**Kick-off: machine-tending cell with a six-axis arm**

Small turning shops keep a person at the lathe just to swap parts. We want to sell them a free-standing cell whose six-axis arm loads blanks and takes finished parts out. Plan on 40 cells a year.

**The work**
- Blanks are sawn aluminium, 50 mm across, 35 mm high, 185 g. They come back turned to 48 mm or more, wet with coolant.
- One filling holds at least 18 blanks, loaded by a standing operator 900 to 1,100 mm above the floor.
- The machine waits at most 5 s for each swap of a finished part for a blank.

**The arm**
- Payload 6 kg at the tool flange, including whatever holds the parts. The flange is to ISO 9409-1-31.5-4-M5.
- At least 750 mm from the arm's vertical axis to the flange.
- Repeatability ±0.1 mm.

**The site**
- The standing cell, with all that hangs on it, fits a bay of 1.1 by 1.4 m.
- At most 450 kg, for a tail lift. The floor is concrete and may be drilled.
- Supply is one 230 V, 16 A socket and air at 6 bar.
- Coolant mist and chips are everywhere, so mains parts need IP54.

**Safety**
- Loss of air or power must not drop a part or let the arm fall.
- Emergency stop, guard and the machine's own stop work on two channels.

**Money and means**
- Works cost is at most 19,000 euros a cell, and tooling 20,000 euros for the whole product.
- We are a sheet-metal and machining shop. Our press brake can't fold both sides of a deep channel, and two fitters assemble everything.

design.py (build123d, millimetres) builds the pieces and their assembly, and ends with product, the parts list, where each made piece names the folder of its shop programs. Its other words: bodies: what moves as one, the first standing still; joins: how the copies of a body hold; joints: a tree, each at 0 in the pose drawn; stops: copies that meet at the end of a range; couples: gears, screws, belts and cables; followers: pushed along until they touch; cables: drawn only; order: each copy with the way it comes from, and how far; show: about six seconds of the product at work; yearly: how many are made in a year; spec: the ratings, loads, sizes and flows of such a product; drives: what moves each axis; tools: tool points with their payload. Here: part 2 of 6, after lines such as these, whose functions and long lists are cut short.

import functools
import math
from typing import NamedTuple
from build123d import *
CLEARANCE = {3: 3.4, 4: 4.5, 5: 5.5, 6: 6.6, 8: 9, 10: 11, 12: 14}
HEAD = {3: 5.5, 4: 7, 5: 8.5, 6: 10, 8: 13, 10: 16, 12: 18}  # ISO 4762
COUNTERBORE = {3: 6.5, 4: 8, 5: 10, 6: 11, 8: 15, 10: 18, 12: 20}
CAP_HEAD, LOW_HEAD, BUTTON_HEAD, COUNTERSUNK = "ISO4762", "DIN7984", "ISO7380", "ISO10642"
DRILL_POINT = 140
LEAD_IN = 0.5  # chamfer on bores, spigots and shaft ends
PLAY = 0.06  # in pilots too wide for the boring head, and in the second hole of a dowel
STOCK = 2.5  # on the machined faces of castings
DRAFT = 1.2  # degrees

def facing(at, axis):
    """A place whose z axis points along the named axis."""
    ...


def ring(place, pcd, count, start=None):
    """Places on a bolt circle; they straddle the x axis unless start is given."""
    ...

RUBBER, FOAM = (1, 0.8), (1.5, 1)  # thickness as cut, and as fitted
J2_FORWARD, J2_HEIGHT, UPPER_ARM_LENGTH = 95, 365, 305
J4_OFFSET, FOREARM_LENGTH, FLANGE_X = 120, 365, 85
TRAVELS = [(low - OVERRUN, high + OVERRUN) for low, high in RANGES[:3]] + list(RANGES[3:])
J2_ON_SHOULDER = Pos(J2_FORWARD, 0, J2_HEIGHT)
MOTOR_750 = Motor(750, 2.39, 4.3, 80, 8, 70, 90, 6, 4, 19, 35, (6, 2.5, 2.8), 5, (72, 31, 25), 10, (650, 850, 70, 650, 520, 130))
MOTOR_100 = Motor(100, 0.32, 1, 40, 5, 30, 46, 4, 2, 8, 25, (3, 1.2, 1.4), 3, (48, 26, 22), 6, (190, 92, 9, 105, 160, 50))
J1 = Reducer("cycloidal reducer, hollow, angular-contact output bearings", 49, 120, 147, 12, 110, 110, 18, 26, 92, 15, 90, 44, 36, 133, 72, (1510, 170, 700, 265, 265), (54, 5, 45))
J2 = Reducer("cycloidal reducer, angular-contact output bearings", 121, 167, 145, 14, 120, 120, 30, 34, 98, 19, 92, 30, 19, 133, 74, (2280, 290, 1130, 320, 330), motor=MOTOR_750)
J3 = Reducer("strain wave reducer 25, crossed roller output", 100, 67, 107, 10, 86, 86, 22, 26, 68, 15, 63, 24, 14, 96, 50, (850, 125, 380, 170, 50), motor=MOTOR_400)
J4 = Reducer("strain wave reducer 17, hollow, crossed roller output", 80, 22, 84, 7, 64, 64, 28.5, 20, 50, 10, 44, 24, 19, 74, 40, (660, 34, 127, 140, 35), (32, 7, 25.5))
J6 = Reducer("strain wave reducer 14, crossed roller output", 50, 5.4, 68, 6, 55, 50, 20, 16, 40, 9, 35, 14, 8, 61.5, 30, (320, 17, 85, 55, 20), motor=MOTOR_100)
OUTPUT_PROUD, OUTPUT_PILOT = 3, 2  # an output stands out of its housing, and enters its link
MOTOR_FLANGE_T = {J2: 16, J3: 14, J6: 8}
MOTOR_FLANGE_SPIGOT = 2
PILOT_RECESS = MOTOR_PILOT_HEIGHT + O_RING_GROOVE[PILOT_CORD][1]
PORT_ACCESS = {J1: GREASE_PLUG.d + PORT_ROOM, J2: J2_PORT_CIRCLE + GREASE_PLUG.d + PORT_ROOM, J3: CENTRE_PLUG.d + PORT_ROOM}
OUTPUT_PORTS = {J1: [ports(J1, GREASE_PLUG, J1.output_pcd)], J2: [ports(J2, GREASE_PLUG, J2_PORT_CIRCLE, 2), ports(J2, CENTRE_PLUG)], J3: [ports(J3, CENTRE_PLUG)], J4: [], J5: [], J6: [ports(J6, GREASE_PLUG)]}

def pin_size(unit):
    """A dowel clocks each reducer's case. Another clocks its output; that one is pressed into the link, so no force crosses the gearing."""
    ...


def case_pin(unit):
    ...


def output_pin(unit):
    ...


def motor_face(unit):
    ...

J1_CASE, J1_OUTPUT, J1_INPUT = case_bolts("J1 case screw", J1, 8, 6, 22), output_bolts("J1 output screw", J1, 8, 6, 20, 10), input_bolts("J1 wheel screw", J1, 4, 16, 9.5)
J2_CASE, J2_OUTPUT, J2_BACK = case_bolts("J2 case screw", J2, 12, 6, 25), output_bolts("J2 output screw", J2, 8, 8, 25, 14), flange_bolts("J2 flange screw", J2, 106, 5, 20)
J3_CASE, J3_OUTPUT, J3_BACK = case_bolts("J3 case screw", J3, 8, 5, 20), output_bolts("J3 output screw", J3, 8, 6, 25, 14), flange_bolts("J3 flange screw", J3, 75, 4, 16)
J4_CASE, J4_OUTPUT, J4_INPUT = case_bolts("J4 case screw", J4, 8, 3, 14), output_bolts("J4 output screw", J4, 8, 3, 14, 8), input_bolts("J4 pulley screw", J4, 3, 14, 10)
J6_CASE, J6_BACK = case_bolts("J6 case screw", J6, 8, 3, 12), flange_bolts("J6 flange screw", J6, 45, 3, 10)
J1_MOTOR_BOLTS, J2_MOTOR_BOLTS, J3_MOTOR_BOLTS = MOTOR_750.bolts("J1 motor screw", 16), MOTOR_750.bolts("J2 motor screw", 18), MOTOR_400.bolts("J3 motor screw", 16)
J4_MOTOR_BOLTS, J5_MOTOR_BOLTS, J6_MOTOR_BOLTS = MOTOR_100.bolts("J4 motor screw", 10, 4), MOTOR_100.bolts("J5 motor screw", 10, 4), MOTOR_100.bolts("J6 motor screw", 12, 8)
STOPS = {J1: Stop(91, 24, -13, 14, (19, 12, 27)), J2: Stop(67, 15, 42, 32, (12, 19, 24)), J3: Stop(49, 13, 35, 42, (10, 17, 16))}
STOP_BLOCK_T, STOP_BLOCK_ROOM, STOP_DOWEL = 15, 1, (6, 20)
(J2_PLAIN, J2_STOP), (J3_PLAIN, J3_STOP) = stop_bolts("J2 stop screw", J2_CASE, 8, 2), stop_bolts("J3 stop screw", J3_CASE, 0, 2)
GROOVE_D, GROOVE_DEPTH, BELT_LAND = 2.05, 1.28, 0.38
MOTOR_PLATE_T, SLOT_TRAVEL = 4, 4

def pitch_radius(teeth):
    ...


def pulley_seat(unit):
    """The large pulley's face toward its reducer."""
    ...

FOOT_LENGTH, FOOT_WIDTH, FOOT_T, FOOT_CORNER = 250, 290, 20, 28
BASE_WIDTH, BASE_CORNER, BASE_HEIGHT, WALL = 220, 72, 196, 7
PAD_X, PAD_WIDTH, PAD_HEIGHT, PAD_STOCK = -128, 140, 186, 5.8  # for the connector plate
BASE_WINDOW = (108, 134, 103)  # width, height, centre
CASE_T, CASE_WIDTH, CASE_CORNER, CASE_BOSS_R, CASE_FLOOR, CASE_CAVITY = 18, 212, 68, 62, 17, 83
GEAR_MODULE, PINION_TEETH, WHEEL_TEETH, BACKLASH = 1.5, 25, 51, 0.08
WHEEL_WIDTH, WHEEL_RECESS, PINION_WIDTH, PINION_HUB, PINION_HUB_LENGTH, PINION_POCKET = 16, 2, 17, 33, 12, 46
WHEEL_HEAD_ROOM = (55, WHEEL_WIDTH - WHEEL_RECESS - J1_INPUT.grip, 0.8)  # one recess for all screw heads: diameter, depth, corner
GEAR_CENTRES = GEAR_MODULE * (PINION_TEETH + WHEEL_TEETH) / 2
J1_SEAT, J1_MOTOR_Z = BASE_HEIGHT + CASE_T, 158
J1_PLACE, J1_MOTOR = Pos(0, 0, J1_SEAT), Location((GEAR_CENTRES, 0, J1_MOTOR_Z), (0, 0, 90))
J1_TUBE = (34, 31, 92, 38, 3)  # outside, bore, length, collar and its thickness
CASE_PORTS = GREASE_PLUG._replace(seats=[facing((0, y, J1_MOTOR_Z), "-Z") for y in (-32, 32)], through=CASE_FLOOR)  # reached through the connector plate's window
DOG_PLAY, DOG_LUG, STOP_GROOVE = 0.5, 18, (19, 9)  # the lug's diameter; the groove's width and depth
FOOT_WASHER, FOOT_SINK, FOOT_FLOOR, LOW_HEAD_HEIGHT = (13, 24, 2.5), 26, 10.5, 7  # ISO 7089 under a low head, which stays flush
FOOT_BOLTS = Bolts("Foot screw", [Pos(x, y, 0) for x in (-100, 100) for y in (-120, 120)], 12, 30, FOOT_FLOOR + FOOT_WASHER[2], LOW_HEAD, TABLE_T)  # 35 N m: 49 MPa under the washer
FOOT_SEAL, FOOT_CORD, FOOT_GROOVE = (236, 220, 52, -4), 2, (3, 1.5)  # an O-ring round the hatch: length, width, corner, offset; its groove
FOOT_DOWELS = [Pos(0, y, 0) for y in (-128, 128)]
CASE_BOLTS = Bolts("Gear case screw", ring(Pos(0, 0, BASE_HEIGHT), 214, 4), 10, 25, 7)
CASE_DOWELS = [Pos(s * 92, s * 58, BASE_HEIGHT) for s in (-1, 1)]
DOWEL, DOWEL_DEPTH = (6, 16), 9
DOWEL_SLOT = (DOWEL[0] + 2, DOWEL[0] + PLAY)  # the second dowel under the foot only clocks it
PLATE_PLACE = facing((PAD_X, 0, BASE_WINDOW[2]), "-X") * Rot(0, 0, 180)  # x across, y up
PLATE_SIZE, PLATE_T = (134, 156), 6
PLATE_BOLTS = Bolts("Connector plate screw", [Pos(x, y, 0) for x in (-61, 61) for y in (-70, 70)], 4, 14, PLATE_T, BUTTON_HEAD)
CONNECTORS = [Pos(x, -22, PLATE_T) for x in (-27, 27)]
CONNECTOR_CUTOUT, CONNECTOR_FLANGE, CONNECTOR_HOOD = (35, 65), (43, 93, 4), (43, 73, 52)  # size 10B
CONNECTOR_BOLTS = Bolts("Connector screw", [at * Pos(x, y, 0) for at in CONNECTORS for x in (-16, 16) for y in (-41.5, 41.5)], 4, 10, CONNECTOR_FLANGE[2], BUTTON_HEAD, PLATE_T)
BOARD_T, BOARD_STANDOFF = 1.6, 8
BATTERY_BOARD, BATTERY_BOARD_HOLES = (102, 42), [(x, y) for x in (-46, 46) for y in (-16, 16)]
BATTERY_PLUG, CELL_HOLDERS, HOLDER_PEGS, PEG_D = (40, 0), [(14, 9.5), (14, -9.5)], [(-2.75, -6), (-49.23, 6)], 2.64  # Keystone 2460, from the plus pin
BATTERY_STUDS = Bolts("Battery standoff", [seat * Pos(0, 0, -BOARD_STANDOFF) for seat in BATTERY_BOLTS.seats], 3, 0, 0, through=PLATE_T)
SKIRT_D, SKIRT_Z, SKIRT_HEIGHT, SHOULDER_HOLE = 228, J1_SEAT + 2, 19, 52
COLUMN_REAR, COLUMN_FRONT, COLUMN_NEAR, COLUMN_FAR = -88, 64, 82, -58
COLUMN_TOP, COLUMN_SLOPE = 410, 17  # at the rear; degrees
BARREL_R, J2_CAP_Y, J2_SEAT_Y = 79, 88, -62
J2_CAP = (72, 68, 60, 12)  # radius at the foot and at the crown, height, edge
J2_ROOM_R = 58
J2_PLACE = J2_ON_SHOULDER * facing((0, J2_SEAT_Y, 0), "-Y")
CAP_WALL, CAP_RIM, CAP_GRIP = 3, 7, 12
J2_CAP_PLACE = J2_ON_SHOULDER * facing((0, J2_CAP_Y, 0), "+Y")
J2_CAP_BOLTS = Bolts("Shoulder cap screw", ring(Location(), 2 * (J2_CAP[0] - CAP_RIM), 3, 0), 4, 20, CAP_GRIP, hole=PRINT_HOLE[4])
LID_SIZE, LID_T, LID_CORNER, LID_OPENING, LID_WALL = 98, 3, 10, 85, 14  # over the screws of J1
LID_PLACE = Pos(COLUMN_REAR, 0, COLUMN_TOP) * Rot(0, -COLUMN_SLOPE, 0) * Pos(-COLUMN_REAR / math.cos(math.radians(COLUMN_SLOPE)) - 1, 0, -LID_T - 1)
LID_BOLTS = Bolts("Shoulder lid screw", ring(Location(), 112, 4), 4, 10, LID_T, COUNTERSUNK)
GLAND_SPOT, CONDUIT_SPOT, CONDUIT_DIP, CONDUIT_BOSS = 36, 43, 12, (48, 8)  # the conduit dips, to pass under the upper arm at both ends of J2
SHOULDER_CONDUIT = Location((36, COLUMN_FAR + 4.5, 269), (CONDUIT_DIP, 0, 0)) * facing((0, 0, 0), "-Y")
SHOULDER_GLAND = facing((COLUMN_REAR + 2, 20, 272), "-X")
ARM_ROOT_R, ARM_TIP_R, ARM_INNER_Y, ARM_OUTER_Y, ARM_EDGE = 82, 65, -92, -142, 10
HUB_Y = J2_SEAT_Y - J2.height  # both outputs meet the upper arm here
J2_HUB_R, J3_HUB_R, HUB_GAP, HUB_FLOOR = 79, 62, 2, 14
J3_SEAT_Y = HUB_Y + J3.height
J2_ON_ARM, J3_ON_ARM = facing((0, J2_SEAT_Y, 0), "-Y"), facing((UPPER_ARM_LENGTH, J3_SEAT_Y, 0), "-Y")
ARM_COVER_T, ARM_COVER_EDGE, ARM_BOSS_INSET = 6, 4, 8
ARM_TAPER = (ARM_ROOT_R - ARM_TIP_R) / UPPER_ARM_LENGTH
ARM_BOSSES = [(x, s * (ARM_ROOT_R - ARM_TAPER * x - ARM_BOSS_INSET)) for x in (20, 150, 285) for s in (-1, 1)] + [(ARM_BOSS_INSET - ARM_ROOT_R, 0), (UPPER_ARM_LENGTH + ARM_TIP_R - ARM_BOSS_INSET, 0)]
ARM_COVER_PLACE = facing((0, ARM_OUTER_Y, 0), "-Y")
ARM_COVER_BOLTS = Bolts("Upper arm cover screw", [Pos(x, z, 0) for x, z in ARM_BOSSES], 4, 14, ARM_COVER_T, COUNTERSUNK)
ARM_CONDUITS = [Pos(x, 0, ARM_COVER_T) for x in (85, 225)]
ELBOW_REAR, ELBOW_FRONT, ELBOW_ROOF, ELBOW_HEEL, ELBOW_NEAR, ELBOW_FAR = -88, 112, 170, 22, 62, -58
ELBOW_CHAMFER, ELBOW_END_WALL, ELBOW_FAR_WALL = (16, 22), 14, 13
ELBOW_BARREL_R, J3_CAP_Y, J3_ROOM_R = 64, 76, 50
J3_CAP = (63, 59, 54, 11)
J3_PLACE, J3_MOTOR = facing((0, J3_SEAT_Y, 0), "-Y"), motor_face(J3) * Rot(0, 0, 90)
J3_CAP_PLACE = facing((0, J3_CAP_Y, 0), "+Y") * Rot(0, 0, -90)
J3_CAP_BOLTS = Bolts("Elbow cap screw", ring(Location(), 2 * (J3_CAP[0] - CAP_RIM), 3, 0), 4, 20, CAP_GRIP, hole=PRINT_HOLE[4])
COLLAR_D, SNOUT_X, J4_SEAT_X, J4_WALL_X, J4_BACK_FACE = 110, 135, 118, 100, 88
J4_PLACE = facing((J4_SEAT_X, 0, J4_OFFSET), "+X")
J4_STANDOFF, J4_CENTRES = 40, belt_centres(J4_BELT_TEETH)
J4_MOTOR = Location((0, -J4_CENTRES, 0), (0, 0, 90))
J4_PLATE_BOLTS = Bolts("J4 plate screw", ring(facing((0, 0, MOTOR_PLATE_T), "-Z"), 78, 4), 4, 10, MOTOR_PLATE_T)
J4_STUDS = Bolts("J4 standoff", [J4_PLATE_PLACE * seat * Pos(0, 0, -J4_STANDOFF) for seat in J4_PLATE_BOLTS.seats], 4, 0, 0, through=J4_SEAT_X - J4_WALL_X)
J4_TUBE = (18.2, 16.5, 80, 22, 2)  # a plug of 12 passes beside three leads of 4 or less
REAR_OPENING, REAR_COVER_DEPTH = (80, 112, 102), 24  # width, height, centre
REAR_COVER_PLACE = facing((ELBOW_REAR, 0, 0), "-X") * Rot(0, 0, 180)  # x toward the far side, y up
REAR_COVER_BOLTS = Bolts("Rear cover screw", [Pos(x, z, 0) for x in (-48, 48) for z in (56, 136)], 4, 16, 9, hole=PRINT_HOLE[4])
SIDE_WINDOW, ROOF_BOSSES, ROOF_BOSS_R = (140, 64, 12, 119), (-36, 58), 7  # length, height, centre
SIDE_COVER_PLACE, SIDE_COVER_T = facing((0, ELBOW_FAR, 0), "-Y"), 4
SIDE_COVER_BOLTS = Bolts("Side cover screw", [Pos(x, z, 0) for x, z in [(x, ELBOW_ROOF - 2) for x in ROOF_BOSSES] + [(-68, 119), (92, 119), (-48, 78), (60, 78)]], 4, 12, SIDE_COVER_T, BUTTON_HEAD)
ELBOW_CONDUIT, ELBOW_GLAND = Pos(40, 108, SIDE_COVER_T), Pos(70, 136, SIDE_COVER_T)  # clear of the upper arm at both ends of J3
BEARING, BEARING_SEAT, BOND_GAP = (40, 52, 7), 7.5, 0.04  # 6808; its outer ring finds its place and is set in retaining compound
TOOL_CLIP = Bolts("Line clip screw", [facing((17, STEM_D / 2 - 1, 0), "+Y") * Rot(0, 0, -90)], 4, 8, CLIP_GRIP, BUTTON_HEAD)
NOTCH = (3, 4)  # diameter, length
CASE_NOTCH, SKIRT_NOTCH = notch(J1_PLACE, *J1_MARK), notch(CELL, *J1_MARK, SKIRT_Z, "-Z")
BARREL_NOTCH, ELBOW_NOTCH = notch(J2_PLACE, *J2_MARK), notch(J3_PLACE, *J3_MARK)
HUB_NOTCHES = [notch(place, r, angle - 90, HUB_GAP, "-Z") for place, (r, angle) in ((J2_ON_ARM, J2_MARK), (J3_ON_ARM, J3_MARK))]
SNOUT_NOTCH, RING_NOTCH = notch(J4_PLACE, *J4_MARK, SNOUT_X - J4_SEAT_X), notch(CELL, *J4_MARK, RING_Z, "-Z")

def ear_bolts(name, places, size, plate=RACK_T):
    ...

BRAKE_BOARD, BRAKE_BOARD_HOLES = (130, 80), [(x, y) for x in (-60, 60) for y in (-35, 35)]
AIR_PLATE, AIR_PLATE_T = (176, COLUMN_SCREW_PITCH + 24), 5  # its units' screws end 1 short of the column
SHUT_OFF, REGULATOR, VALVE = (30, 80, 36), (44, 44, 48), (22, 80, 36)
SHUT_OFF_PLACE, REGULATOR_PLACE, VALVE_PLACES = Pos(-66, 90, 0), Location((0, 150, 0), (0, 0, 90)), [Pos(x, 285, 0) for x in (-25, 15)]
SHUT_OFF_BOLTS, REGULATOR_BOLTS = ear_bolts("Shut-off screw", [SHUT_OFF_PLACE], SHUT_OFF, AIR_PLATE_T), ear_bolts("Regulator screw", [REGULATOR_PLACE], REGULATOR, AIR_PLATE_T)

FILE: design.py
VALVE_BOLTS = ear_bolts("Valve screw", VALVE_PLACES, VALVE, AIR_PLATE_T)
AIR_CLIP = TOOL_CLIP._replace(name="Air plate clip screw", seats=[Location((62, 215, 0), (0, 0, 180))], length=6, through=AIR_PLATE_T)
AIR_UNITS = (SHUT_OFF_BOLTS, REGULATOR_BOLTS, VALVE_BOLTS, AIR_CLIP)
CONDUIT_FITTING, TRUNK_GLAND, GLAND = (32, 26, 36, 24, 7), (25, 18, 30, 24, 8), (20, 13, 24, 20, 7)  # thread, bore, across flats, height, thread length
LINE_GLAND = (GLAND[0], 10.5, *GLAND[2:])
COUPLING_LENGTH = 36  # the tool lines part at the shoulder and at the elbow


# ================================================================ shapes and features that many pieces share
def outline(*corners):
    """A face from corners (x, y), or (x, y, radius) where one is rounded."""
    points, edges, ends = [Vector(c[0], c[1]) for c in corners], [], []
    for k, (corner, p) in enumerate(zip(corners, points)):
        radius = corner[2] if len(corner) > 2 else 0
        a, b = (points[k - 1] - p).normalized(), (points[(k + 1) % len(points)] - p).normalized()
        half = math.radians(a.get_angle(b)) / 2
        ends.append((p + a * radius / math.tan(half), p + b * radius / math.tan(half)))
        if radius:
            edges.append(Edge.make_three_point_arc(ends[k][0], p + (a + b).normalized() * (radius / math.sin(half) - radius), ends[k][1]))
    edges += [Edge.make_line(ends[k - 1][1], ends[k][0]) for k in range(len(ends)) if (ends[k - 1][1] - ends[k][0]).length > 1e-6]
    face = Face(Wire(edges))
    return face if face.normal_at().Z > 0 else -face


def oblong(width, height, radius=0, x=0, y=0):
    return outline(*[(x + i * width / 2, y + j * height / 2, radius) for i, j in ((-1, -1), (1, -1), (1, 1), (-1, 1))])


def disc(d, x=0, y=0):
    return Face(Wire.make_circle(d / 2, Plane((x, y, 0))))


def stadium(x0, r0, x1, r1):
    """Two circles on the x axis and the tangents between them."""
    sin = (r0 - r1) / (x1 - x0)
    a, b, c, d = [(x + r * sin, side * r * math.sqrt(1 - sin**2)) for x, r, side in ((x0, r0, -1), (x1, r1, -1), (x1, r1, 1), (x0, r0, 1))]
    return Face(Wire([Edge.make_line(a, b), Edge.make_three_point_arc(b, (x1 + r1, 0), c), Edge.make_line(c, d), Edge.make_three_point_arc(d, (x0 - r0, 0), a)]))


def arc_slot(radius, width, start, end):
    """A slot curved about the origin; its round ends are centred at two angles."""

    def at(r, angle, ahead=0):
        return Vector(r, ahead).rotate(Axis.Z, angle)

    half, middle = width / 2, (start + end) / 2
    arcs = [[at(radius + s * half, angle) for angle in (start, middle, end)] for s in (-1, 1)]
    arcs += [[at(radius - half, angle), at(radius, angle, s * half), at(radius + half, angle)] for s, angle in ((-1, start), (1, end))]
    face = Face(Wire([Edge.make_three_point_arc(*points) for points in arcs]))
    return face if face.normal_at().Z > 0 else -face


def sector(radius, width, start, end):
    """A part of a ring about the origin, with square ends at two angles."""
    inner, outer = [[Vector(radius + s * width / 2, 0).rotate(Axis.Z, angle) for angle in (start, (start + end) / 2, end)] for s in (-1, 1)]
    face = Face(Wire([Edge.make_three_point_arc(*inner), Edge.make_line(inner[2], outer[2]), Edge.make_three_point_arc(*outer), Edge.make_line(outer[0], inner[0])]))
    return face if face.normal_at().Z > 0 else -face


def stop_groove(radius, width, stop_width, start, end):
    """The sizes of the curved slot whose ends a narrower stop meets at two angles."""
    short = math.degrees((width - stop_width) / 2 / radius)
    return radius, width, start + short, end - short


def prism(face, z0, z1, place=Location(), draft=0, edge=0):
    """The face drawn from z0 to z1 of a place; it narrows by draft, and its far edge is rounded."""
    with BuildPart() as body:
        start = Pos(0, 0, z0) * face
        extrude(start if z1 > z0 else -start, amount=abs(z1 - z0), taper=draft)
        if edge:
            fillet(body.faces().sort_by(Axis.Z)[-1 if z1 > z0 else 0].edges(), edge)
    return place * body.part


def side_prism(face, y0, y1, draft=DRAFT, edge=0):
    """A side view (x, z), drawn along y."""
    return prism(face, -y0, -y1, facing((0, 0, 0), "-Y"), draft, edge)


def spun(*corners, place=Location()):
    """A half section (radius, z), turned about the z axis of a place."""
    return place * Solid.revolve(Plane.XZ * outline(*corners), 360, Axis.Z)


def rod(d, z0, z1, place=Location()):
    return place * Pos(0, 0, min(z0, z1)) * Solid.make_cylinder(d / 2, abs(z1 - z0))


def bore(d, mouth, floor, place=Location()):
    """The room of a bore with a lead-in at its mouth."""
    into = math.copysign(LEAD_IN, floor - mouth)
    return spun((0, mouth), (d / 2 + LEAD_IN, mouth), (d / 2, mouth + into), (d / 2, floor), (0, floor), place=place)


def cut(*bodies):
    add(list(bodies), mode=Mode.SUBTRACT)


def blend(body, radius):
    """Adds a body to a casting and rounds the corners where the two meet."""
    add(body)
    fillet(edges(Select.NEW), radius)


def point_length(d):
    return d / 2 / math.tan(math.radians(DRILL_POINT / 2))


def tap(*joints):
    """Tapped holes, drawn at the major diameter, with the drill's run-out below blind ones."""
    for joint in joints:
        r, core = joint.d / 2, joint.d - joint.pitch
        blind = [(core / 2, -joint.thread), (core / 2, -joint.drilled), (0, -joint.drilled - point_length(core))]
        hole = spun((0, 0), (r, 0), (r, -joint.thread), *([(0, -joint.thread)] if joint.through else blind))
        cut(*[seat * hole for seat in joint.seats])


def drill_clear(joint, sunk=0, start=0):
    """Clearance holes; sunk is the depth of the counterbore above the head's seat."""
    r, top = joint.clearance / 2, joint.grip
    if joint.kind == COUNTERSUNK:
        rim = 1.12 * joint.d + sunk
        mouth = [(r, top + sunk - rim + r), (rim, top + sunk), (0, top + sunk)]
    else:
        mouth = [(r, top), (COUNTERBORE[joint.d] / 2, top), (COUNTERBORE[joint.d] / 2, top + sunk), (0, top + sunk)] if sunk else [(r, top), (0, top)]
    hole = spun((0, start), (r, start), *mouth)
    cut(*[seat * hole for seat in joint.seats])


def dowel_hole(d, depth):
    """A blind reamed hole below z = 0."""
    core = round(d) - 0.2
    return spun((0, 0), (d / 2, 0), (d / 2, -depth), (core / 2, -depth), (core / 2, -depth - 1), (0, -depth - 1 - point_length(core)))


def case_pin_hole(unit, place):
    d, length = pin_size(unit)
    return place * case_pin(unit) * dowel_hole(d + PLAY, length / 2 + 1)


def output_pin_hole(unit, joint, place):
    return rod(pin_size(unit)[0], 0, joint.grip, place * output_pin(unit))


def notches(*places):
    cut(*[rod(NOTCH[0], -NOTCH[1], 0, at) for at in places])


class Folded(NamedTuple):
    """Bent sheet. The face lies from z = 0 to t; flanges (side, length over all) turn down from its edges."""

    left: float
    right: float
    bottom: float
    top: float
    t: float
    radius: float
    flanges: tuple = ()
    openings: tuple = ()
    side_holes: tuple = ()  # through both the left and the right flange: y, depth below the outer face, diameter
    relief: float = 0  # a notch with sides at 45 degrees across both their bends: at the bottom, or if negative at the top

    def flat(self):
        """The part of the face that stays flat: left, right, bottom, top."""
        short = {side: self.radius + self.t for side, _ in self.flanges}
        return self.left + short.get("left", 0), self.right - short.get("right", 0), self.bottom + short.get("bottom", 0), self.top - short.get("top", 0)

    def solid(self):
        x0, x1, y0, y1 = self.flat()
        outer = self.radius + self.t
        roots = {"right": (x1, y1, 0, y1 - y0), "top": (x0, y1, 90, x1 - x0), "left": (x0, y0, 180, y1 - y0), "bottom": (x1, y0, 270, x1 - x0)}
        with BuildPart() as sheet:
            extrude(outline((x0, y0), (x1, y0), (x1, y1), (x0, y1)), amount=self.t)
            for side, length in self.flanges:
                x, y, turn, width = roots[side]
                section = outline((0, 0), (self.radius, 0, self.radius), (self.radius, self.t - length), (outer, self.t - length), (outer, self.t, outer), (0, self.t))
                add(prism(section, 0, width, Location((x, y, 0), (0, 0, turn)) * facing((0, 0, 0), "-Y")))
            if self.openings:
                cut(*[prism(opening, 0, self.t) for opening in self.openings])
            for y, depth, d in self.side_holes:
                cut(rod(d, self.left, self.right, facing((0, y, self.t - depth), "+X")))
            for x, out in ((x0, -1), (x1, 1)) if self.relief else ():
                end, size = y0 if self.relief > 0 else y1, abs(self.relief)
                cut(prism(outline((x - out * size, end), (x + out * outer, end), (x + out * outer, end + self.relief), (x, end + self.relief)), -self.radius, self.t))
                cut(prism(outline((end, -self.radius), (end + self.relief, -self.radius), (end, -self.radius - size)), x, x + out * outer, facing((0, 0, 0), "+X")))
        return sheet.part


def discs(d, places):
    return [disc(d, at.position.X, at.position.Y) for at in places]


def clearance_discs(joint):
    return discs(joint.clearance, joint.seats)


def slot(length, width, x, y, upright=False):
    return oblong(*((width, length) if upright else (length, width)), width / 2, x, y)


def gear_face(teeth):
    """Involute teeth at 20 degrees, the first one on +x."""
    pitch_r, pressure = GEAR_MODULE * teeth / 2, math.radians(20)
    base_r, root_r, tip_r = pitch_r * math.cos(pressure), pitch_r - 1.25 * GEAR_MODULE, pitch_r + GEAR_MODULE

    def flank(r, side, k):
        lean = math.acos(min(base_r / r, 1))
        half = (math.pi * GEAR_MODULE / 2 - BACKLASH) / (2 * pitch_r) + math.tan(pressure) - pressure - math.tan(lean) + lean
        return polar(r, k + side * half * teeth / (2 * math.pi))

    def polar(r, k):
        return r * math.cos(2 * math.pi * k / teeth), r * math.sin(2 * math.pi * k / teeth)

    edges, low = [], root_r + 0.4 * GEAR_MODULE
    for k in range(teeth):
        edges += [Edge.make_three_point_arc(*[flank(r, side, k) for r in (low, pitch_r, tip_r)]) for side in (-1, 1)]
        edges.append(Edge.make_three_point_arc(flank(tip_r, -1, k), polar(tip_r, k), flank(tip_r, 1, k)))
        edges.append(Edge.make_three_point_arc(flank(low, 1, k), polar(root_r, k + 0.5), flank(low, -1, k + 1)))
    face = Face(Wire(edges))
    return face if face.normal_at().Z > 0 else -face


def cast_section(x, half_width, half_height, corner):
    """A section across x, whose top and bottom fall away from the parting at y = 0."""
    low = half_height - half_width * math.tan(math.radians(2 * DRAFT))
    corner = min(corner, 0.9 * low)
    face = outline((0, -half_height), (half_width, -low, corner), (half_width, low, corner), (0, half_height), (-half_width, low, corner), (-half_width, -low, corner))
    return facing((x, 0, 0), "+X") * face


# ================================================================ hard stops
def stop_middle(joint):
    """The angle midway between the two screws of a block."""
    middle = joint.seats[0].position + joint.seats[1].position
    return math.degrees(math.atan2(middle.Y, middle.X))


# Where the middle of each block is at the two ends of its run: at J1 in the gear case, at J2 and J3 against the upper arm
STOP_RUNS = {J1: (180, 180), J2: [stop_middle(J2_STOP) - 90 + end for end in TRAVELS[1]], J3: [stop_middle(J3_STOP) - end for end in TRAVELS[2][::-1]]}
STOP_BOLTS = {J2: J2_STOP, J3: J3_STOP}
DOG_PLACE = Location((0, 0, STOPS[J1].floor), (0, 0, STOP_RUNS[J1][0] - 90))
DOG_T, DOG_HEIGHT = SKIRT_Z - J1_SEAT - DOG_PLAY - STOPS[J1].floor, SKIRT_Z + STOP_GROOVE[1] - J1_SEAT - STOP_BLOCK_ROOM - STOPS[J1].floor


def buffer_faces(unit):
    return [angle + s * STOPS[unit].half_angle for s, angle in zip((-1, 1), STOP_RUNS[unit])]


def stop_channel(unit):
    stop, (start, end) = STOPS[unit], buffer_faces(unit)
    return stop.radius, stop.channel, start - stop.reach, end + stop.reach


def buffer_places(unit):
    """Both lie on the channel's floor; the first is turned over."""
    stop, (start, end) = STOPS[unit], buffer_faces(unit)
    low = stop.floor - (0 if unit is J1 else stop.buffer[1])
    return [Location((0, 0, low + stop.buffer[1]), (0, 0, start)) * Rot(180, 0, 0), Location((0, 0, low), (0, 0, end))]


def buffer_outline(unit):
    """Its face lies on the x axis, and its back fits the channel's round end. The room beside it lets it bulge."""
    stop = STOPS[unit]
    with BuildSketch() as section:
        add(sector(stop.radius, stop.buffer[0], 0, 90))
        add(arc_slot(stop.radius, stop.channel, -stop.reach, stop.reach), mode=Mode.INTERSECT)
    return section.face()


def stop_buffer(unit):
    with BuildPart() as buffer:
        extrude(buffer_outline(unit), amount=STOPS[unit].buffer[1], dir=(0, 0, 1))
    return buffer.part


def make_stop_buffer():
    return stop_buffer(J1)


def make_j2_stop_buffer():
    return stop_buffer(J2)


def make_j3_stop_buffer():
    return stop_buffer(J3)


def block_outline(unit):
    """A block is drawn about its own y axis."""
    stop = STOPS[unit]
    return sector(stop.radius, stop.channel - 2 * (DOG_PLAY if unit is J1 else STOP_BLOCK_ROOM), 90 - stop.half_angle, 90 + stop.half_angle)


def lug_outline():
    return disc(DOG_LUG, y=STOPS[J1].radius)


def make_j1_stop_dog():
    with BuildPart() as dog:
        extrude(block_outline(J1), amount=DOG_T)
        extrude(lug_outline(), amount=DOG_HEIGHT)
        chamfer(dog.faces().sort_by(Axis.Z)[-1].edges(), LEAD_IN)
    return dog.part


def stop_place(unit):
    return Pos(0, 0, unit.flange) * Rot(0, 0, stop_middle(STOP_BOLTS[unit]) - 90)


def stop_pin(unit):
    return Pos(0, unit.case_pcd / 2, 0)


def block_sizes(unit):
    """A block's screws, half the gap between its horns, and its height."""
    joint = STOP_BOLTS[unit].seen_from(stop_place(unit))
    return joint, round(abs(joint.seats[0].position.X) + HEAD[joint.d] / 2 + 1), STOPS[unit].floor - STOP_BLOCK_ROOM - unit.flange


def stop_block(unit):
    joint, half_gap, height = block_sizes(unit)
    with BuildPart() as block:
        extrude(block_outline(unit), amount=height)
        cut(prism(oblong(2 * half_gap, 2 * unit.od), STOP_BLOCK_T, height))
        drill_clear(joint)
        cut(rod(STOP_DOWEL[0] + PLAY, 0, STOP_BLOCK_T, stop_pin(unit)))
    return block.part


def make_j2_stop_block():
    return stop_block(J2)


def make_j3_stop_block():
    return stop_block(J3)


# ================================================================ base and J1
@functools.cache
def base_skin():
    """The casting's outside, with stock; it is drawn along z from the underside of the foot."""
    with BuildPart() as skin:
        add(prism(oblong(FOOT_LENGTH, FOOT_WIDTH, FOOT_CORNER), -STOCK, FOOT_T, draft=2, edge=5))
        add(prism(oblong(BASE_WIDTH, BASE_WIDTH, BASE_CORNER), FOOT_T - 1, BASE_HEIGHT + STOCK, draft=DRAFT))
        fillet(skin.faces().filter_by_position(Axis.Z, FOOT_T - 0.01, FOOT_T + 0.01).filter_by(Plane.XY)[0].inner_wires()[0].edges(), 8)
        add(prism(oblong(70, PAD_WIDTH + 8, 8, x=PAD_X - PAD_STOCK + 35), -STOCK, PAD_HEIGHT, draft=DRAFT, edge=3))
    return skin.part


@functools.cache
def base_room():
    with BuildPart() as room:
        add(prism(oblong(BASE_WIDTH - 2 * WALL + 1, BASE_WIDTH - 2 * WALL + 1, BASE_CORNER - WALL), -STOCK - 1, BASE_HEIGHT + STOCK + 1, draft=DRAFT))
        add(prism(oblong(50, BASE_WINDOW[0] + 8, 8, x=PAD_X + 10 + 25), -STOCK - 1, PAD_HEIGHT - 10, draft=1, edge=4))
        add(prism(oblong(*BASE_WINDOW[:2], 8), -16, PAD_STOCK + 2, PLATE_PLACE))
        for places, r in ((CASE_BOLTS.seats, 13), (CASE_DOWELS, 8)):  # bosses under the rim
            cut(*[spun((0, 5), (r, 5), (r + 0.8, -32, 6), (0, -62), place=at) for at in places])
    return room.part


def foot_seal_path(width=0):
    """The middle of the O-ring under the foot, or an edge of its groove."""
    length, across, corner, x = FOOT_SEAL
    return oblong(length + width, across + width, corner + width / 2, x)


def make_base():
    with BuildPart() as base:
        add(base_skin())
        cut(base_room())
        split(bisect_by=Plane.XY)
        split(bisect_by=Plane.XY.offset(BASE_HEIGHT), keep=Keep.BOTTOM)
        split(bisect_by=Plane.YZ.offset(PAD_X))
        drill_clear(FOOT_BOLTS)
        cut(*[rod(FOOT_SINK, FOOT_FLOOR, FOOT_T + 1, seat) for seat in FOOT_BOLTS.seats])
        cut(FOOT_DOWELS[0] * Rot(180, 0, 0) * dowel_hole(DOWEL[0] + PLAY, DOWEL_DEPTH), prism(slot(*DOWEL_SLOT, 0, 0, upright=True), 0, DOWEL_DEPTH, FOOT_DOWELS[1]))
        cut(*[at * dowel_hole(DOWEL[0], DOWEL[1] / 2) for at in CASE_DOWELS])
        cut(prism(foot_seal_path(FOOT_GROOVE[0]) - foot_seal_path(-FOOT_GROOVE[0]), 0, FOOT_GROOVE[1]))
        tap(CASE_BOLTS, PLATE_BOLTS.placed(PLATE_PLACE))
    return base.part


def case_boss():
    """The outline of what hangs below the gear case's plate and carries the motor."""
    half, r = MOTOR_750.square / 2, CASE_BOSS_R
    return outline((-r, -r, r), (25, -r, 30), (GEAR_CENTRES - 5, -half, 20), (GEAR_CENTRES + half, -half, 8), (GEAR_CENTRES + half, half, 8), (GEAR_CENTRES - 5, half, 20), (25, r, 30), (-r, r, r))


def make_gear_case():
    with BuildPart() as case:
        add(prism(oblong(CASE_WIDTH, CASE_WIDTH, CASE_CORNER), BASE_HEIGHT, J1_SEAT))
        chamfer(case.faces().sort_by(Axis.Z)[-1].edges(), 2)
        add(prism(case_boss(), J1_MOTOR_Z, BASE_HEIGHT))
        cut(bore(J1.body + PLAY, 0, -J1.depth - 1, J1_PLACE), rod(CASE_CAVITY, J1_MOTOR_Z + CASE_FLOOR, J1_SEAT), rod(J1_TUBE[0], J1_MOTOR_Z, J1_SEAT), rod(J1_TUBE[3] + 0.5, J1_MOTOR_Z, J1_MOTOR_Z + J1_TUBE[4]))
        cut(bore(MOTOR_750.pilot, 0, PILOT_RECESS, J1_MOTOR), rod(PINION_POCKET, 0, BASE_HEIGHT - 1 - J1_MOTOR_Z, J1_MOTOR))
        drill_clear(CASE_BOLTS, sunk=CASE_T)
        cut(*[at * Rot(180, 0, 0) * dowel_hole(DOWEL[0] + PLAY, DOWEL_DEPTH) for at in CASE_DOWELS])
        tap(J1_CASE.placed(J1_PLACE), J1_MOTOR_BOLTS.placed(J1_MOTOR), CASE_PORTS)
        cut(case_pin_hole(J1, J1_PLACE), prism(arc_slot(*stop_channel(J1)), STOPS[J1].floor, 0, J1_PLACE))
        notches(CASE_NOTCH)
    return case.part


WHEEL_PLACE = Pos(0, 0, -J1.depth - J1.input_end[1] + WHEEL_RECESS - WHEEL_WIDTH)
PINION_PLACE = Pos(0, 0, MOTOR_750.shaft_length - PINION_WIDTH - PINION_HUB_LENGTH)
KEYWAY_TOP = MOTOR_750.shaft / 2 + MOTOR_750.key[2]
PINION_SCREW = facing((0, PINION_HUB / 2, PINION_HUB_LENGTH / 2), "+Y")


def make_wheel():
    d, web, corner = WHEEL_HEAD_ROOM
    with BuildPart() as wheel:
        extrude(gear_face(WHEEL_TEETH), amount=WHEEL_WIDTH)
        cut(rod(J1.bore, 0, WHEEL_WIDTH), bore(J1.input_end[0] + 0.04, WHEEL_WIDTH, WHEEL_WIDTH - WHEEL_RECESS))
        cut(spun((0, 0), (d / 2 + LEAD_IN, 0), (d / 2, LEAD_IN), (d / 2, web, corner), (0, web)))
        drill_clear(J1_INPUT.seen_from(WHEEL_PLACE))
    return wheel.part


def make_pinion():
    length = PINION_HUB_LENGTH + PINION_WIDTH
    with BuildPart() as pinion:
        add(prism(gear_face(PINION_TEETH), PINION_HUB_LENGTH, length))
        add(rod(PINION_HUB, 0, PINION_HUB_LENGTH))
        cut(bore(MOTOR_750.shaft + 0.02, 0, length))
        with BuildSketch():  # DIN 6885 keyway
            Rectangle(KEYWAY_TOP, MOTOR_750.key[0], align=(Align.MIN, Align.CENTER))
        extrude(amount=length, mode=Mode.SUBTRACT)
        cut(rod(4, -PINION_HUB / 2, 0, PINION_SCREW))
    return pinion.part


def cable_tube_section(outside, inside, length, collar, collar_t):
    """A tube that keeps the leads off a spinning bore; it is bonded in, and its collar lies below z = 0."""
    r, hole, lead = (outside - BOND_GAP) / 2, inside / 2, round((outside - inside) / 6, 1)
    return [(collar / 2, -collar_t), (collar / 2, 0), (r, 0), (r, length - 4 * lead), (r - lead, length)], [(hole + 1, -collar_t), (hole, 1 - collar_t), (hole, length - lead / 2), (hole + lead / 2, length)]


def cable_tube(*size):
    with BuildPart() as tube:
        add(turned(cable_tube_section(*size)))
    return tube.part


def make_j1_cable_tube():
    return cable_tube(*J1_TUBE)


def make_j4_cable_tube():
    return cable_tube(*J4_TUBE)


def connector_plate_sheet():
    cutouts = [oblong(*CONNECTOR_CUTOUT, 2, at.position.X, at.position.Y) for at in CONNECTORS]
    return oblong(*PLATE_SIZE, 6), cutouts


def flat_plate(sheet, t):
    face, openings = sheet
    add(prism(face, 0, t))
    if openings:
        cut(*[prism(opening, 0, t) for opening in openings])


def make_connector_plate():
    with BuildPart() as plate:
        flat_plate(connector_plate_sheet(), PLATE_T)
        drill_clear(PLATE_BOLTS)
        tap(CONNECTOR_BOLTS, BATTERY_STUDS)
    return plate.part


def gasket(sheet, stock):
    with BuildPart() as seal:
        flat_plate(sheet, stock[0])
    return seal.part


def connector_gasket_sheet():
    return oblong(*PLATE_SIZE, 6), [oblong(*BASE_WINDOW[:2], 8), *clearance_discs(PLATE_BOLTS)]


def make_connector_gasket():
    return gasket(connector_gasket_sheet(), RUBBER)

def circuit_board(size, holes, pegs=()):
    with BuildPart() as board:
        flat_plate((oblong(*size), [disc(3.2, x, y) for x, y in holes] + [disc(PEG_D, x, y) for x, y in pegs]), BOARD_T)
    return board.part


def make_battery_board():
    return circuit_board(BATTERY_BOARD, BATTERY_BOARD_HOLES, [(x + u, y + v) for x, y in CELL_HOLDERS for u, v in HOLDER_PEGS])


def make_brake_board():
    return circuit_board(BRAKE_BOARD, BRAKE_BOARD_HOLES)


# ================================================================ shoulder and J2
J2_AXIS = J2_ON_SHOULDER * facing((0, 0, 0), "+Y")
SHOULDER_FLOOR = J1_SEAT + J1.height + J1_OUTPUT.grip
SKIRT_POCKETS = ((J1.od + 5, J1_SEAT + J1.flange + J1_CASE.d + 2), (J1.neck + 4, J1_SEAT + J1.height - OUTPUT_PILOT))  # diameter, roof
BACK_FACE_D, BACK_FACE_T = J1.output_pcd + 13, 4
SKIRT_GROOVE = stop_groove(STOPS[J1].radius, STOP_GROOVE[0], DOG_LUG, STOP_RUNS[J1][0] - TRAVELS[0][1], STOP_RUNS[J1][1] - TRAVELS[0][0])
J1_VENT = J1_PLACE * OUTPUT_PORTS[J1][0].seats[0]


def column_outline(inset=0, top_inset=0):
    rise, apex = math.tan(math.radians(COLUMN_SLOPE)), J2_FORWARD - 4
    top = COLUMN_TOP - top_inset
    foot = SHOULDER_FLOOR + STOCK if inset else SKIRT_Z + 10
    return outline((COLUMN_REAR + inset, foot, 22 - inset if inset else 0), (COLUMN_FRONT - inset, foot, 22 - inset if inset else 0), (COLUMN_FRONT - inset, J2_HEIGHT - 35), (J2_FORWARD + 40 - inset, J2_HEIGHT + 25, 22), (apex - inset / 2, top + rise * (apex - COLUMN_REAR), 34 - inset), (COLUMN_REAR + inset, top + rise * inset, 26 - inset))


@functools.cache
def shoulder_skin():
    """The casting's outside, with stock; it parts at y = 0."""
    r, lean = SKIRT_D / 2, math.tan(math.radians(DRAFT))
    near, far = J2_CAP_Y + STOCK, J2_SEAT_Y - STOCK
    with BuildPart() as skin:
        add([side_prism(column_outline(), 0, COLUMN_NEAR, edge=20), side_prism(column_outline(), 0, COLUMN_FAR, edge=9)])
        add(spun((0, SKIRT_Z - 2 * STOCK), (r, SKIRT_Z - 2 * STOCK), (r, SKIRT_Z + SKIRT_HEIGHT, 5), (70, SKIRT_Z + SKIRT_HEIGHT + 10), (0, SKIRT_Z + SKIRT_HEIGHT + 12)))
        blend(spun((0, far), (BARREL_R, far), (BARREL_R - far * lean, 0), (BARREL_R - 0.5, near - 10, 10), (J2_CAP[0], near), (0, near), place=J2_AXIS), 4)
    return skin.part


@functools.cache
def shoulder_room():
    inside = column_outline(WALL, LID_WALL)
    (pocket_d, pocket_z), (neck_d, neck_z) = SKIRT_POCKETS
    seat_r, wide, hole_r = J2.body / 2 - STOCK, BARREL_R - WALL - 1, SHOULDER_HOLE / 2 - STOCK
    with BuildPart() as room:
        add([side_prism(inside, 0, COLUMN_NEAR - WALL, edge=13), side_prism(inside, 0, COLUMN_FAR + WALL, edge=4)])
        cut(spun((0, J2_SEAT_Y), (BARREL_R - 2, J2_SEAT_Y), (BARREL_R - 3, J2_SEAT_Y + 18, 3), (0, J2_SEAT_Y + 18), place=J2_AXIS))  # the ring that takes the reducer's screws
        cut(rod(CONDUIT_BOSS[0], -CONDUIT_BOSS[1], 8, SHOULDER_CONDUIT))
        add(spun((0, J2_SEAT_Y - 4), (seat_r, J2_SEAT_Y - 4), (seat_r, J2_SEAT_Y + 18), (wide, J2_SEAT_Y + 26, 5), (wide, J2_CAP_Y - 22, 5), (J2_ROOM_R, J2_CAP_Y - 14), (J2_ROOM_R, J2_CAP_Y + 4), (0, J2_CAP_Y + 4), place=J2_AXIS))
        add(spun((0, SKIRT_Z - 6), (pocket_d / 2 - STOCK, SKIRT_Z - 6), (pocket_d / 2 - STOCK, pocket_z - STOCK, 3), (hole_r, pocket_z - STOCK + 2), (hole_r, SHOULDER_FLOOR + 6), (0, SHOULDER_FLOOR + 6)))
    return room.part


def make_shoulder():
    with BuildPart() as shoulder:
        add(shoulder_skin())
        cut(shoulder_room())
        split(bisect_by=Plane.XY.offset(SKIRT_Z))
        cut(rod(2 * BARREL_R + 6, J2_SEAT_Y - 5, J2_SEAT_Y, J2_AXIS), rod(2 * BARREL_R, J2_CAP_Y, J2_CAP_Y + 5, J2_AXIS))
        for d, roof in SKIRT_POCKETS:
            cut(rod(d, SKIRT_Z, roof))
        cut(bore(J1.output, J1.height - OUTPUT_PILOT, J1.height, J1_PLACE), rod(SHOULDER_HOLE, SKIRT_Z, SHOULDER_FLOOR), rod(BACK_FACE_D, SHOULDER_FLOOR, SHOULDER_FLOOR + BACK_FACE_T))
        drill_clear(J1_OUTPUT.placed(J1_PLACE))
        cut(rod(PORT_ACCESS[J1], 0, J1_OUTPUT.grip, J1_VENT))
        cut(prism(arc_slot(*SKIRT_GROOVE), SKIRT_Z, SKIRT_Z + STOP_GROOVE[1]), output_pin_hole(J1, J1_OUTPUT, J1_PLACE), case_pin_hole(J2, J2_PLACE))
        cut(bore(J2.body + PLAY, 0, -J2.depth, J2_PLACE))
        cut(prism(oblong(LID_SIZE + 1, LID_SIZE + 1, LID_CORNER), 0, 10, LID_PLACE), rod(LID_OPENING, COLUMN_TOP - 10, COLUMN_TOP + 50))
        for at, spot, (thread, *_) in ((SHOULDER_CONDUIT, CONDUIT_SPOT, CONDUIT_FITTING), (SHOULDER_GLAND, GLAND_SPOT, GLAND)):
            cut(rod(spot, 0, 10, at), rod(thread, -WALL - 2, 0, at))
        tap(J2_CASE.placed(J2_PLACE), J2_CAP_BOLTS.placed(J2_CAP_PLACE), LID_BOLTS.placed(LID_PLACE))
        notches(SKIRT_NOTCH, BARREL_NOTCH)
    return shoulder.part


def make_shoulder_lid():
    with BuildPart() as lid:
        add(prism(oblong(LID_SIZE, LID_SIZE, LID_CORNER), 0, LID_T))
        drill_clear(LID_BOLTS)
    return lid.part


def lid_gasket_sheet():
    return oblong(LID_SIZE, LID_SIZE, LID_CORNER), [disc(LID_OPENING), *clearance_discs(LID_BOLTS)]


def make_lid_gasket():
    return gasket(lid_gasket_sheet(), RUBBER)


def motor_cap(size, joint):
    foot, crown, height, edge = size
    pocket = COUNTERBORE[joint.d] + 2
    outside = spun((0, 0), (foot, 0), (crown, height, edge), (0, height))
    with BuildPart() as room:
        add(spun((0, 0), (foot - CAP_WALL, 0), (crown - CAP_WALL, height - CAP_WALL, edge - CAP_WALL), (0, height - CAP_WALL)))
        cut(*[prism(slot(pocket + 20 + CAP_WALL, pocket + 2 * CAP_WALL, 10 - CAP_WALL / 2, 0), 0, height, seat) for seat in joint.seats])
    with BuildPart() as cap:
        add(outside)
        cut(room.part)
        cut(*[prism(slot(pocket + 20, pocket, 10, 0), joint.grip, height, seat) for seat in joint.seats])
        drill_clear(joint)
    return cap.part


def make_shoulder_cap():
    return motor_cap(J2_CAP, J2_CAP_BOLTS)


def make_elbow_cap():
    return motor_cap(J3_CAP, J3_CAP_BOLTS)


def shoulder_cap_gasket_sheet():
    return disc(2 * J2_CAP[0]), [disc(2 * J2_ROOM_R), *clearance_discs(J2_CAP_BOLTS)]


def make_shoulder_cap_gasket():
    return gasket(shoulder_cap_gasket_sheet(), FOAM)


def elbow_cap_gasket_sheet():
    return disc(2 * J3_CAP[0]), [disc(2 * J3_ROOM_R), *clearance_discs(J3_CAP_BOLTS)]


def make_elbow_cap_gasket():
    return gasket(elbow_cap_gasket_sheet(), FOAM)


def motor_flange_section(unit):
    """Half section of the flange between a motor and its reducer; z = 0 is the motor's face."""
    t, r, spigot, seat, hole = MOTOR_FLANGE_T[unit], unit.body / 2 - 0.2, unit.teeth / 2 - 0.02, unit.motor.pilot / 2 + 0.01, unit.shaft / 2 + 2
    outside = [(r - LEAD_IN, 0), (r, LEAD_IN), (r, t), (spigot, t), (spigot, t + MOTOR_FLANGE_SPIGOT - LEAD_IN), (spigot - LEAD_IN, t + MOTOR_FLANGE_SPIGOT)]
    inside = [(seat + LEAD_IN, 0), (seat, LEAD_IN), (seat, PILOT_RECESS), (hole, PILOT_RECESS), (hole, t + MOTOR_FLANGE_SPIGOT)]
    return outside, inside


def turned(section):
    outside, inside = section
    return spun(*outside, *inside[::-1])


def motor_flange(unit, to_reducer, to_motor):
    with BuildPart() as flange:
        add(turned(motor_flange_section(unit)))
        drill_clear(to_reducer.seen_from(motor_face(unit)), sunk=to_reducer.d + 0.5)
        tap(to_motor)
    return flange.part


def make_j2_motor_flange():
    return motor_flange(J2, J2_BACK, J2_MOTOR_BOLTS)


def make_j3_motor_flange():
    return motor_flange(J3, J3_BACK, J3_MOTOR_BOLTS)


def make_j6_motor_flange():
    return motor_flange(J6, J6_BACK, J6_MOTOR_BOLTS)


# ================================================================ upper arm
ARM_HUBS = ((J2, J2_ON_ARM, J2_HUB_R, J2_CASE, J2_OUTPUT), (J3, J3_ON_ARM, J3_HUB_R, J3_CASE, J3_OUTPUT))


def arm_outline(inset=0):
    return stadium(0, ARM_ROOT_R - inset, UPPER_ARM_LENGTH, ARM_TIP_R - inset)


def hub_pockets(unit, case):
    """Diameter and depth of the steps that clear a reducer's flange, screws and neck."""
    return (unit.od + 4, unit.flange + case.d + 2), (unit.neck + 4, unit.height - OUTPUT_PILOT)


def spot_face(unit, joint):
    return unit.output_pcd + HEAD[joint.d] + 6


@functools.cache
def upper_arm_room():
    rim, hub = ARM_OUTER_Y - STOCK, HUB_Y - HUB_FLOOR - STOCK
    root, tip = [STOPS[unit].radius + STOPS[unit].channel / 2 + WALL for unit in (J2, J3)]  # a full wall stays round both stop channels
    with BuildPart() as room:
        add(side_prism(arm_outline(WALL), rim - 1, hub, draft=2, edge=3))
        for x0, x1 in ((root, 147), (153, UPPER_ARM_LENGTH - tip)):  # a rib stands between these
            half = [ARM_ROOT_R - ARM_TAPER * x - WALL - 5 for x in (x0, x1)]
            add(side_prism(outline((x0, -half[0], 10), (x1, -half[1], 10), (x1, half[1], 10), (x0, half[0], 10)), hub - 1, ARM_INNER_Y - WALL, draft=3, edge=4))
        cut(*[side_prism(disc(15, x, z), hub + 1, rim - 2, draft=2) for x, z in ARM_BOSSES])
    return room.part


@functools.cache
def upper_arm_skin():
    """The casting's outside, with stock; it parts at its rim."""
    with BuildPart() as arm:
        add(side_prism(arm_outline(), ARM_OUTER_Y - STOCK, ARM_INNER_Y, edge=ARM_EDGE))
        for unit, place, r, case, _ in ARM_HUBS:
            d, depth = hub_pockets(unit, case)[0]
            blend(spun((0, HUB_GAP - STOCK), (r - 0.3, HUB_GAP - STOCK), (r + 0.5, unit.height + 4), (0, unit.height + 4), place=place), 8)
            cut(spun((0, -STOCK), (d / 2 - STOCK, -STOCK), (d / 2 - STOCK - 1, depth - STOCK, 4), (0, depth - STOCK), place=place))
    return arm.part


def make_upper_arm():
    with BuildPart() as arm:
        add(upper_arm_skin())
        cut(upper_arm_room())
        split(bisect_by=Plane.XZ.offset(-ARM_OUTER_Y), keep=Keep.BOTTOM)
        for unit, place, r, case, joint in ARM_HUBS:
            cut(rod(2 * r + 4, -STOCK, HUB_GAP, place))
            for d, depth in hub_pockets(unit, case):
                cut(rod(d, 0, depth, place))
            cut(bore(unit.output, unit.height - OUTPUT_PILOT, unit.height, place), rod(spot_face(unit, joint), unit.height + HUB_FLOOR, unit.height + HUB_FLOOR + 4, place))
            drill_clear(joint.placed(place))
            cut(prism(arc_slot(*stop_channel(unit)), hub_pockets(unit, case)[0][1], STOPS[unit].floor, place), output_pin_hole(unit, joint, place))
            cut(rod(PORT_ACCESS[unit], unit.height, unit.height + HUB_FLOOR, place))  # the way to the grease plugs
        tap(ARM_COVER_BOLTS.placed(ARM_COVER_PLACE))
        notches(*HUB_NOTCHES)
    return arm.part


def make_upper_arm_cover():
    with BuildPart() as cover:
        add(prism(arm_outline(), 0, ARM_COVER_T))
        chamfer(cover.faces().sort_by(Axis.Z)[-1].edges(), ARM_COVER_EDGE / 2)
        drill_clear(ARM_COVER_BOLTS)
        cut(*[rod(CONDUIT_FITTING[0], -ARM_COVER_T, 0, at) for at in ARM_CONDUITS])
    return cover.part


def upper_arm_gasket_sheet():
    return arm_outline(), [arm_outline(ARM_BOSS_INSET + 5), *clearance_discs(ARM_COVER_BOLTS)]


def make_upper_arm_gasket():
    return gasket(upper_arm_gasket_sheet(), RUBBER)


# ================================================================ elbow, J3 and J4
J3_AXIS, J4_AXIS = facing((0, 0, 0), "+Y"), facing((0, 0, J4_OFFSET), "+X")


def roof_chamfer(inset=0):
    """What the chamfer along the roof's near edge takes away."""
    across, down = ELBOW_CHAMFER
    y, z = ELBOW_NEAR - inset, ELBOW_ROOF - inset - 1
    return prism(outline((y + across, z - 2 * down), (y + across, z + down), (y - 2 * across, z + down)), -200, 200, facing((0, 0, 0), "+X"))


@functools.cache
def elbow_skin():
    """The casting's outside, with stock; it parts at y = 0."""
    rear, r, lean = ELBOW_REAR - STOCK - 1, ELBOW_BARREL_R, math.tan(math.radians(DRAFT))
    near, far, nose = J3_CAP_Y + STOCK, J3_SEAT_Y - STOCK, SNOUT_X + STOCK + 1
    side = outline((rear, ELBOW_HEEL - 4, 7), (-40, -22, 10), (40, 26, 10), (84, 42, 12), (ELBOW_FRONT, 74, 18), (ELBOW_FRONT, ELBOW_ROOF, 8), (rear, ELBOW_ROOF, 3.6))
    with BuildPart() as skin:
        add([side_prism(side, 0, ELBOW_NEAR), side_prism(side, 0, ELBOW_FAR - STOCK)])
        cut(roof_chamfer())
        fillet([e for e in skin.faces().sort_by(Axis.Y)[-1].edges() if e.center().X > -80 and e.center().Z < ELBOW_ROOF - 2 * ELBOW_CHAMFER[1]], 6)
        blend(spun((0, far), (r - 1, far), (r - 1 - far * lean, 0), (r - 1, near), (0, near), place=J3_AXIS), 4)
        blend(spun((0, J4_WALL_X - 16), (COLLAR_D / 2 - 10, J4_WALL_X - 14), (COLLAR_D / 2, J4_WALL_X, 10), (COLLAR_D / 2, nose), (0, nose), place=J4_AXIS), 5)
        for x in ROOF_BOSSES:  # they take the side cover's screws
            add(spun((0, ELBOW_FAR - STOCK), (ROOF_BOSS_R, ELBOW_FAR - STOCK), (ROOF_BOSS_R + 1.3, 0), (ROOF_BOSS_R + 1, 8, 7), (0, 8), place=facing((x, 0, ELBOW_ROOF - 2), "+Y")))
    return skin.part


@functools.cache
def elbow_room():
    rear, front, top = ELBOW_REAR + ELBOW_END_WALL, J4_WALL_X - STOCK, ELBOW_ROOF - WALL - 1
    side = outline((rear, 30, 8), (-30, 5, 8), (36, 33, 8), (82, 48, 8), (front, 66, 12), (front, top, 6), (rear, top, 5))  # the J4 motor's pulley stays 2.5 clear at the end of its slots
    seat_r = J3.body / 2 - STOCK
    with BuildPart() as room:
        add([side_prism(side, 0, ELBOW_NEAR - WALL, edge=3), side_prism(side, 0, ELBOW_FAR + ELBOW_FAR_WALL, edge=3)])
        cut(roof_chamfer(WALL - 1))
        add(spun((0, J3_SEAT_Y - 4), (seat_r, J3_SEAT_Y - 4), (seat_r, J3_SEAT_Y + 20), (J3_ROOM_R + 6, J3_SEAT_Y + 28, 4), (J3_ROOM_R + 6, J3_CAP_Y - 22, 4), (J3_ROOM_R, J3_CAP_Y - 15), (J3_ROOM_R, J3_CAP_Y + 4), (0, J3_CAP_Y + 4), place=J3_AXIS))
        add(spun((0, front - 2), (J4.body / 2 - STOCK, front - 2), (J4.body / 2 - STOCK, J4_SEAT_X + STOCK), (J4.od / 2 + 1 - STOCK, J4_SEAT_X + STOCK + 1), (J4.od / 2 + 1 - STOCK, SNOUT_X + 6), (0, SNOUT_X + 6), place=J4_AXIS))
        add(prism(oblong(*REAR_OPENING[:2], 8, y=REAR_OPENING[2]), -ELBOW_END_WALL - 3, 5, REAR_COVER_PLACE))
        add(side_prism(oblong(*SIDE_WINDOW[:2], 12, *SIDE_WINDOW[2:]), ELBOW_FAR + ELBOW_FAR_WALL + 1, ELBOW_FAR - 4))
    return room.part


def make_elbow():
    with BuildPart() as elbow:
        add(elbow_skin())
        cut(elbow_room())
        split(bisect_by=Plane.YZ.offset(ELBOW_REAR))
        split(bisect_by=Plane.YZ.offset(SNOUT_X), keep=Keep.BOTTOM)
        split(bisect_by=Plane.XZ.offset(-J3_CAP_Y))
        split(bisect_by=Plane.XZ.offset(-J3_SEAT_Y), keep=Keep.BOTTOM)
        with BuildPart(mode=Mode.SUBTRACT):  # the side cover's face, all round the barrel
            add(prism(oblong(300, 300, y=80), 0, 4, SIDE_COVER_PLACE))
            cut(rod(2 * ELBOW_BARREL_R + 1, -1, 5, SIDE_COVER_PLACE))
        cut(bore(J3.body, 0, -J3.depth - 2, J3_PLACE))
        cut(rod(J4.od + 2, 0, SNOUT_X, J4_PLACE), bore(J4.body, 0, J4_WALL_X - J4_SEAT_X, J4_PLACE), rod(J4_BACK_FACE, J4_WALL_X - BACK_FACE_T, J4_WALL_X, J4_AXIS))
        tap(J3_CASE.placed(J3_PLACE), J3_CAP_BOLTS.placed(J3_CAP_PLACE), J4_CASE.placed(J4_PLACE), J4_STUDS, REAR_COVER_BOLTS.placed(REAR_COVER_PLACE), SIDE_COVER_BOLTS.placed(SIDE_COVER_PLACE))
        cut(case_pin_hole(J3, J3_PLACE), case_pin_hole(J4, J4_PLACE))
        notches(ELBOW_NOTCH, SNOUT_NOTCH)
    return elbow.part


def dished_cover(outer, inner, depth, wall, taper, edge, joint):
    """A printed cover with a counterbored boss for each screw."""
    with BuildPart() as room:
        add(prism(inner, 0, depth - wall, draft=taper, edge=edge - wall / 2))
        cut(*[rod(COUNTERBORE[joint.d] + 2 * wall, 0, depth, seat) for seat in joint.seats])
    with BuildPart() as cover:
        add(prism(outer, 0, depth, draft=taper, edge=edge))
        cut(room.part)
        drill_clear(joint, sunk=depth)
    return cover.part


def rear_rim(inset=0):
    near, far, top, (across, down) = inset - ELBOW_NEAR, -ELBOW_FAR - inset, ELBOW_ROOF - 1 - inset, ELBOW_CHAMFER
    return outline((near, ELBOW_HEEL + inset, 16 - inset), (far, ELBOW_HEEL + inset, 16 - inset), (far, top, 16 - inset), (near + across, top, 18 - inset), (near, top - down, 18 - inset))


def make_rear_cover():
    return dished_cover(rear_rim(), rear_rim(CAP_WALL), REAR_COVER_DEPTH, CAP_WALL, 14, 9, REAR_COVER_BOLTS)


def rear_cover_gasket_sheet():
    return rear_rim(), [oblong(*REAR_OPENING[:2], 8, y=REAR_OPENING[2]), *clearance_discs(REAR_COVER_BOLTS)]


def make_rear_cover_gasket():
    return gasket(rear_cover_gasket_sheet(), FOAM)


def side_cover_outline():
    length, height, x, z = SIDE_WINDOW
    top, ear = ELBOW_ROOF - 4, ROOF_BOSS_R
    ears = [c for at in ROOF_BOSSES[::-1] for c in ((at + ear, top, 2), (at + ear, top + ear + 2, ear), (at - ear, top + ear + 2, ear), (at - ear, top, 2))]
    x0, x1, low = x - length / 2 - 18, x + length / 2 + 18, z - height / 2 - 17
    return outline((x0, low, 14), (x1, low, 24), (x1, top, 10), *ears, (x0, top, 10))


def make_side_cover():
    with BuildPart() as cover:
        flat_plate((side_cover_outline(), clearance_discs(SIDE_COVER_BOLTS)), SIDE_COVER_T)
        cut(rod(CONDUIT_FITTING[0], -SIDE_COVER_T, 0, ELBOW_CONDUIT), rod(GLAND[0], -SIDE_COVER_T, 0, ELBOW_GLAND))
    return cover.part


def side_cover_gasket_sheet():
    return side_cover_outline(), [oblong(*SIDE_WINDOW[:2], 12, *SIDE_WINDOW[2:]), *clearance_discs(SIDE_COVER_BOLTS)]


def make_side_cover_gasket():
    return gasket(side_cover_gasket_sheet(), RUBBER)


def tension_slots(joint, upright):
    return [slot(CLEARANCE[joint.d] + SLOT_TRAVEL, CLEARANCE[joint.d], seat.position.X, seat.position.Y, upright) for seat in joint.seats]


def j4_plate_sheet():
    half, foot = 35, J4_CENTRES + MOTOR_100.square / 2 + 1.5
    face = outline((-half, 36, 6), (-half, -42, 8), (-22, -foot, 4), (22, -foot, 4), (half, -42, 8), (half, 36, 6))
    return face, [disc(26), disc(MOTOR_100.pilot + 0.3, 0, -J4_CENTRES), *tension_slots(J4_PLATE_BOLTS, True)]


def make_j4_motor_plate():
    with BuildPart() as plate:
        flat_plate(j4_plate_sheet(), MOTOR_PLATE_T)
        tap(J4_MOTOR_BOLTS.placed(J4_MOTOR))
    return plate.part


def groove_places(teeth):
    """The centres of a pulley's round grooves."""
    return ring(Location(), 2 * (pitch_radius(teeth) - BELT_LAND - GROOVE_DEPTH) + GROOVE_D, teeth, 0)


def pulley_outline(teeth):
    return disc(2 * (pitch_radius(teeth) - BELT_LAND))


def pulley_teeth(teeth, z0, z1):
    with BuildSketch(Plane.XY.offset(z0)) as section:
        add(pulley_outline(teeth))
        with Locations(*groove_places(teeth)):
            Circle(GROOVE_D / 2, mode=Mode.SUBTRACT)
    extrude(section.sketch, amount=z1 - z0)


LARGE_PULLEY_BOLTS = J4_INPUT.seen_from(pulley_seat(J4))
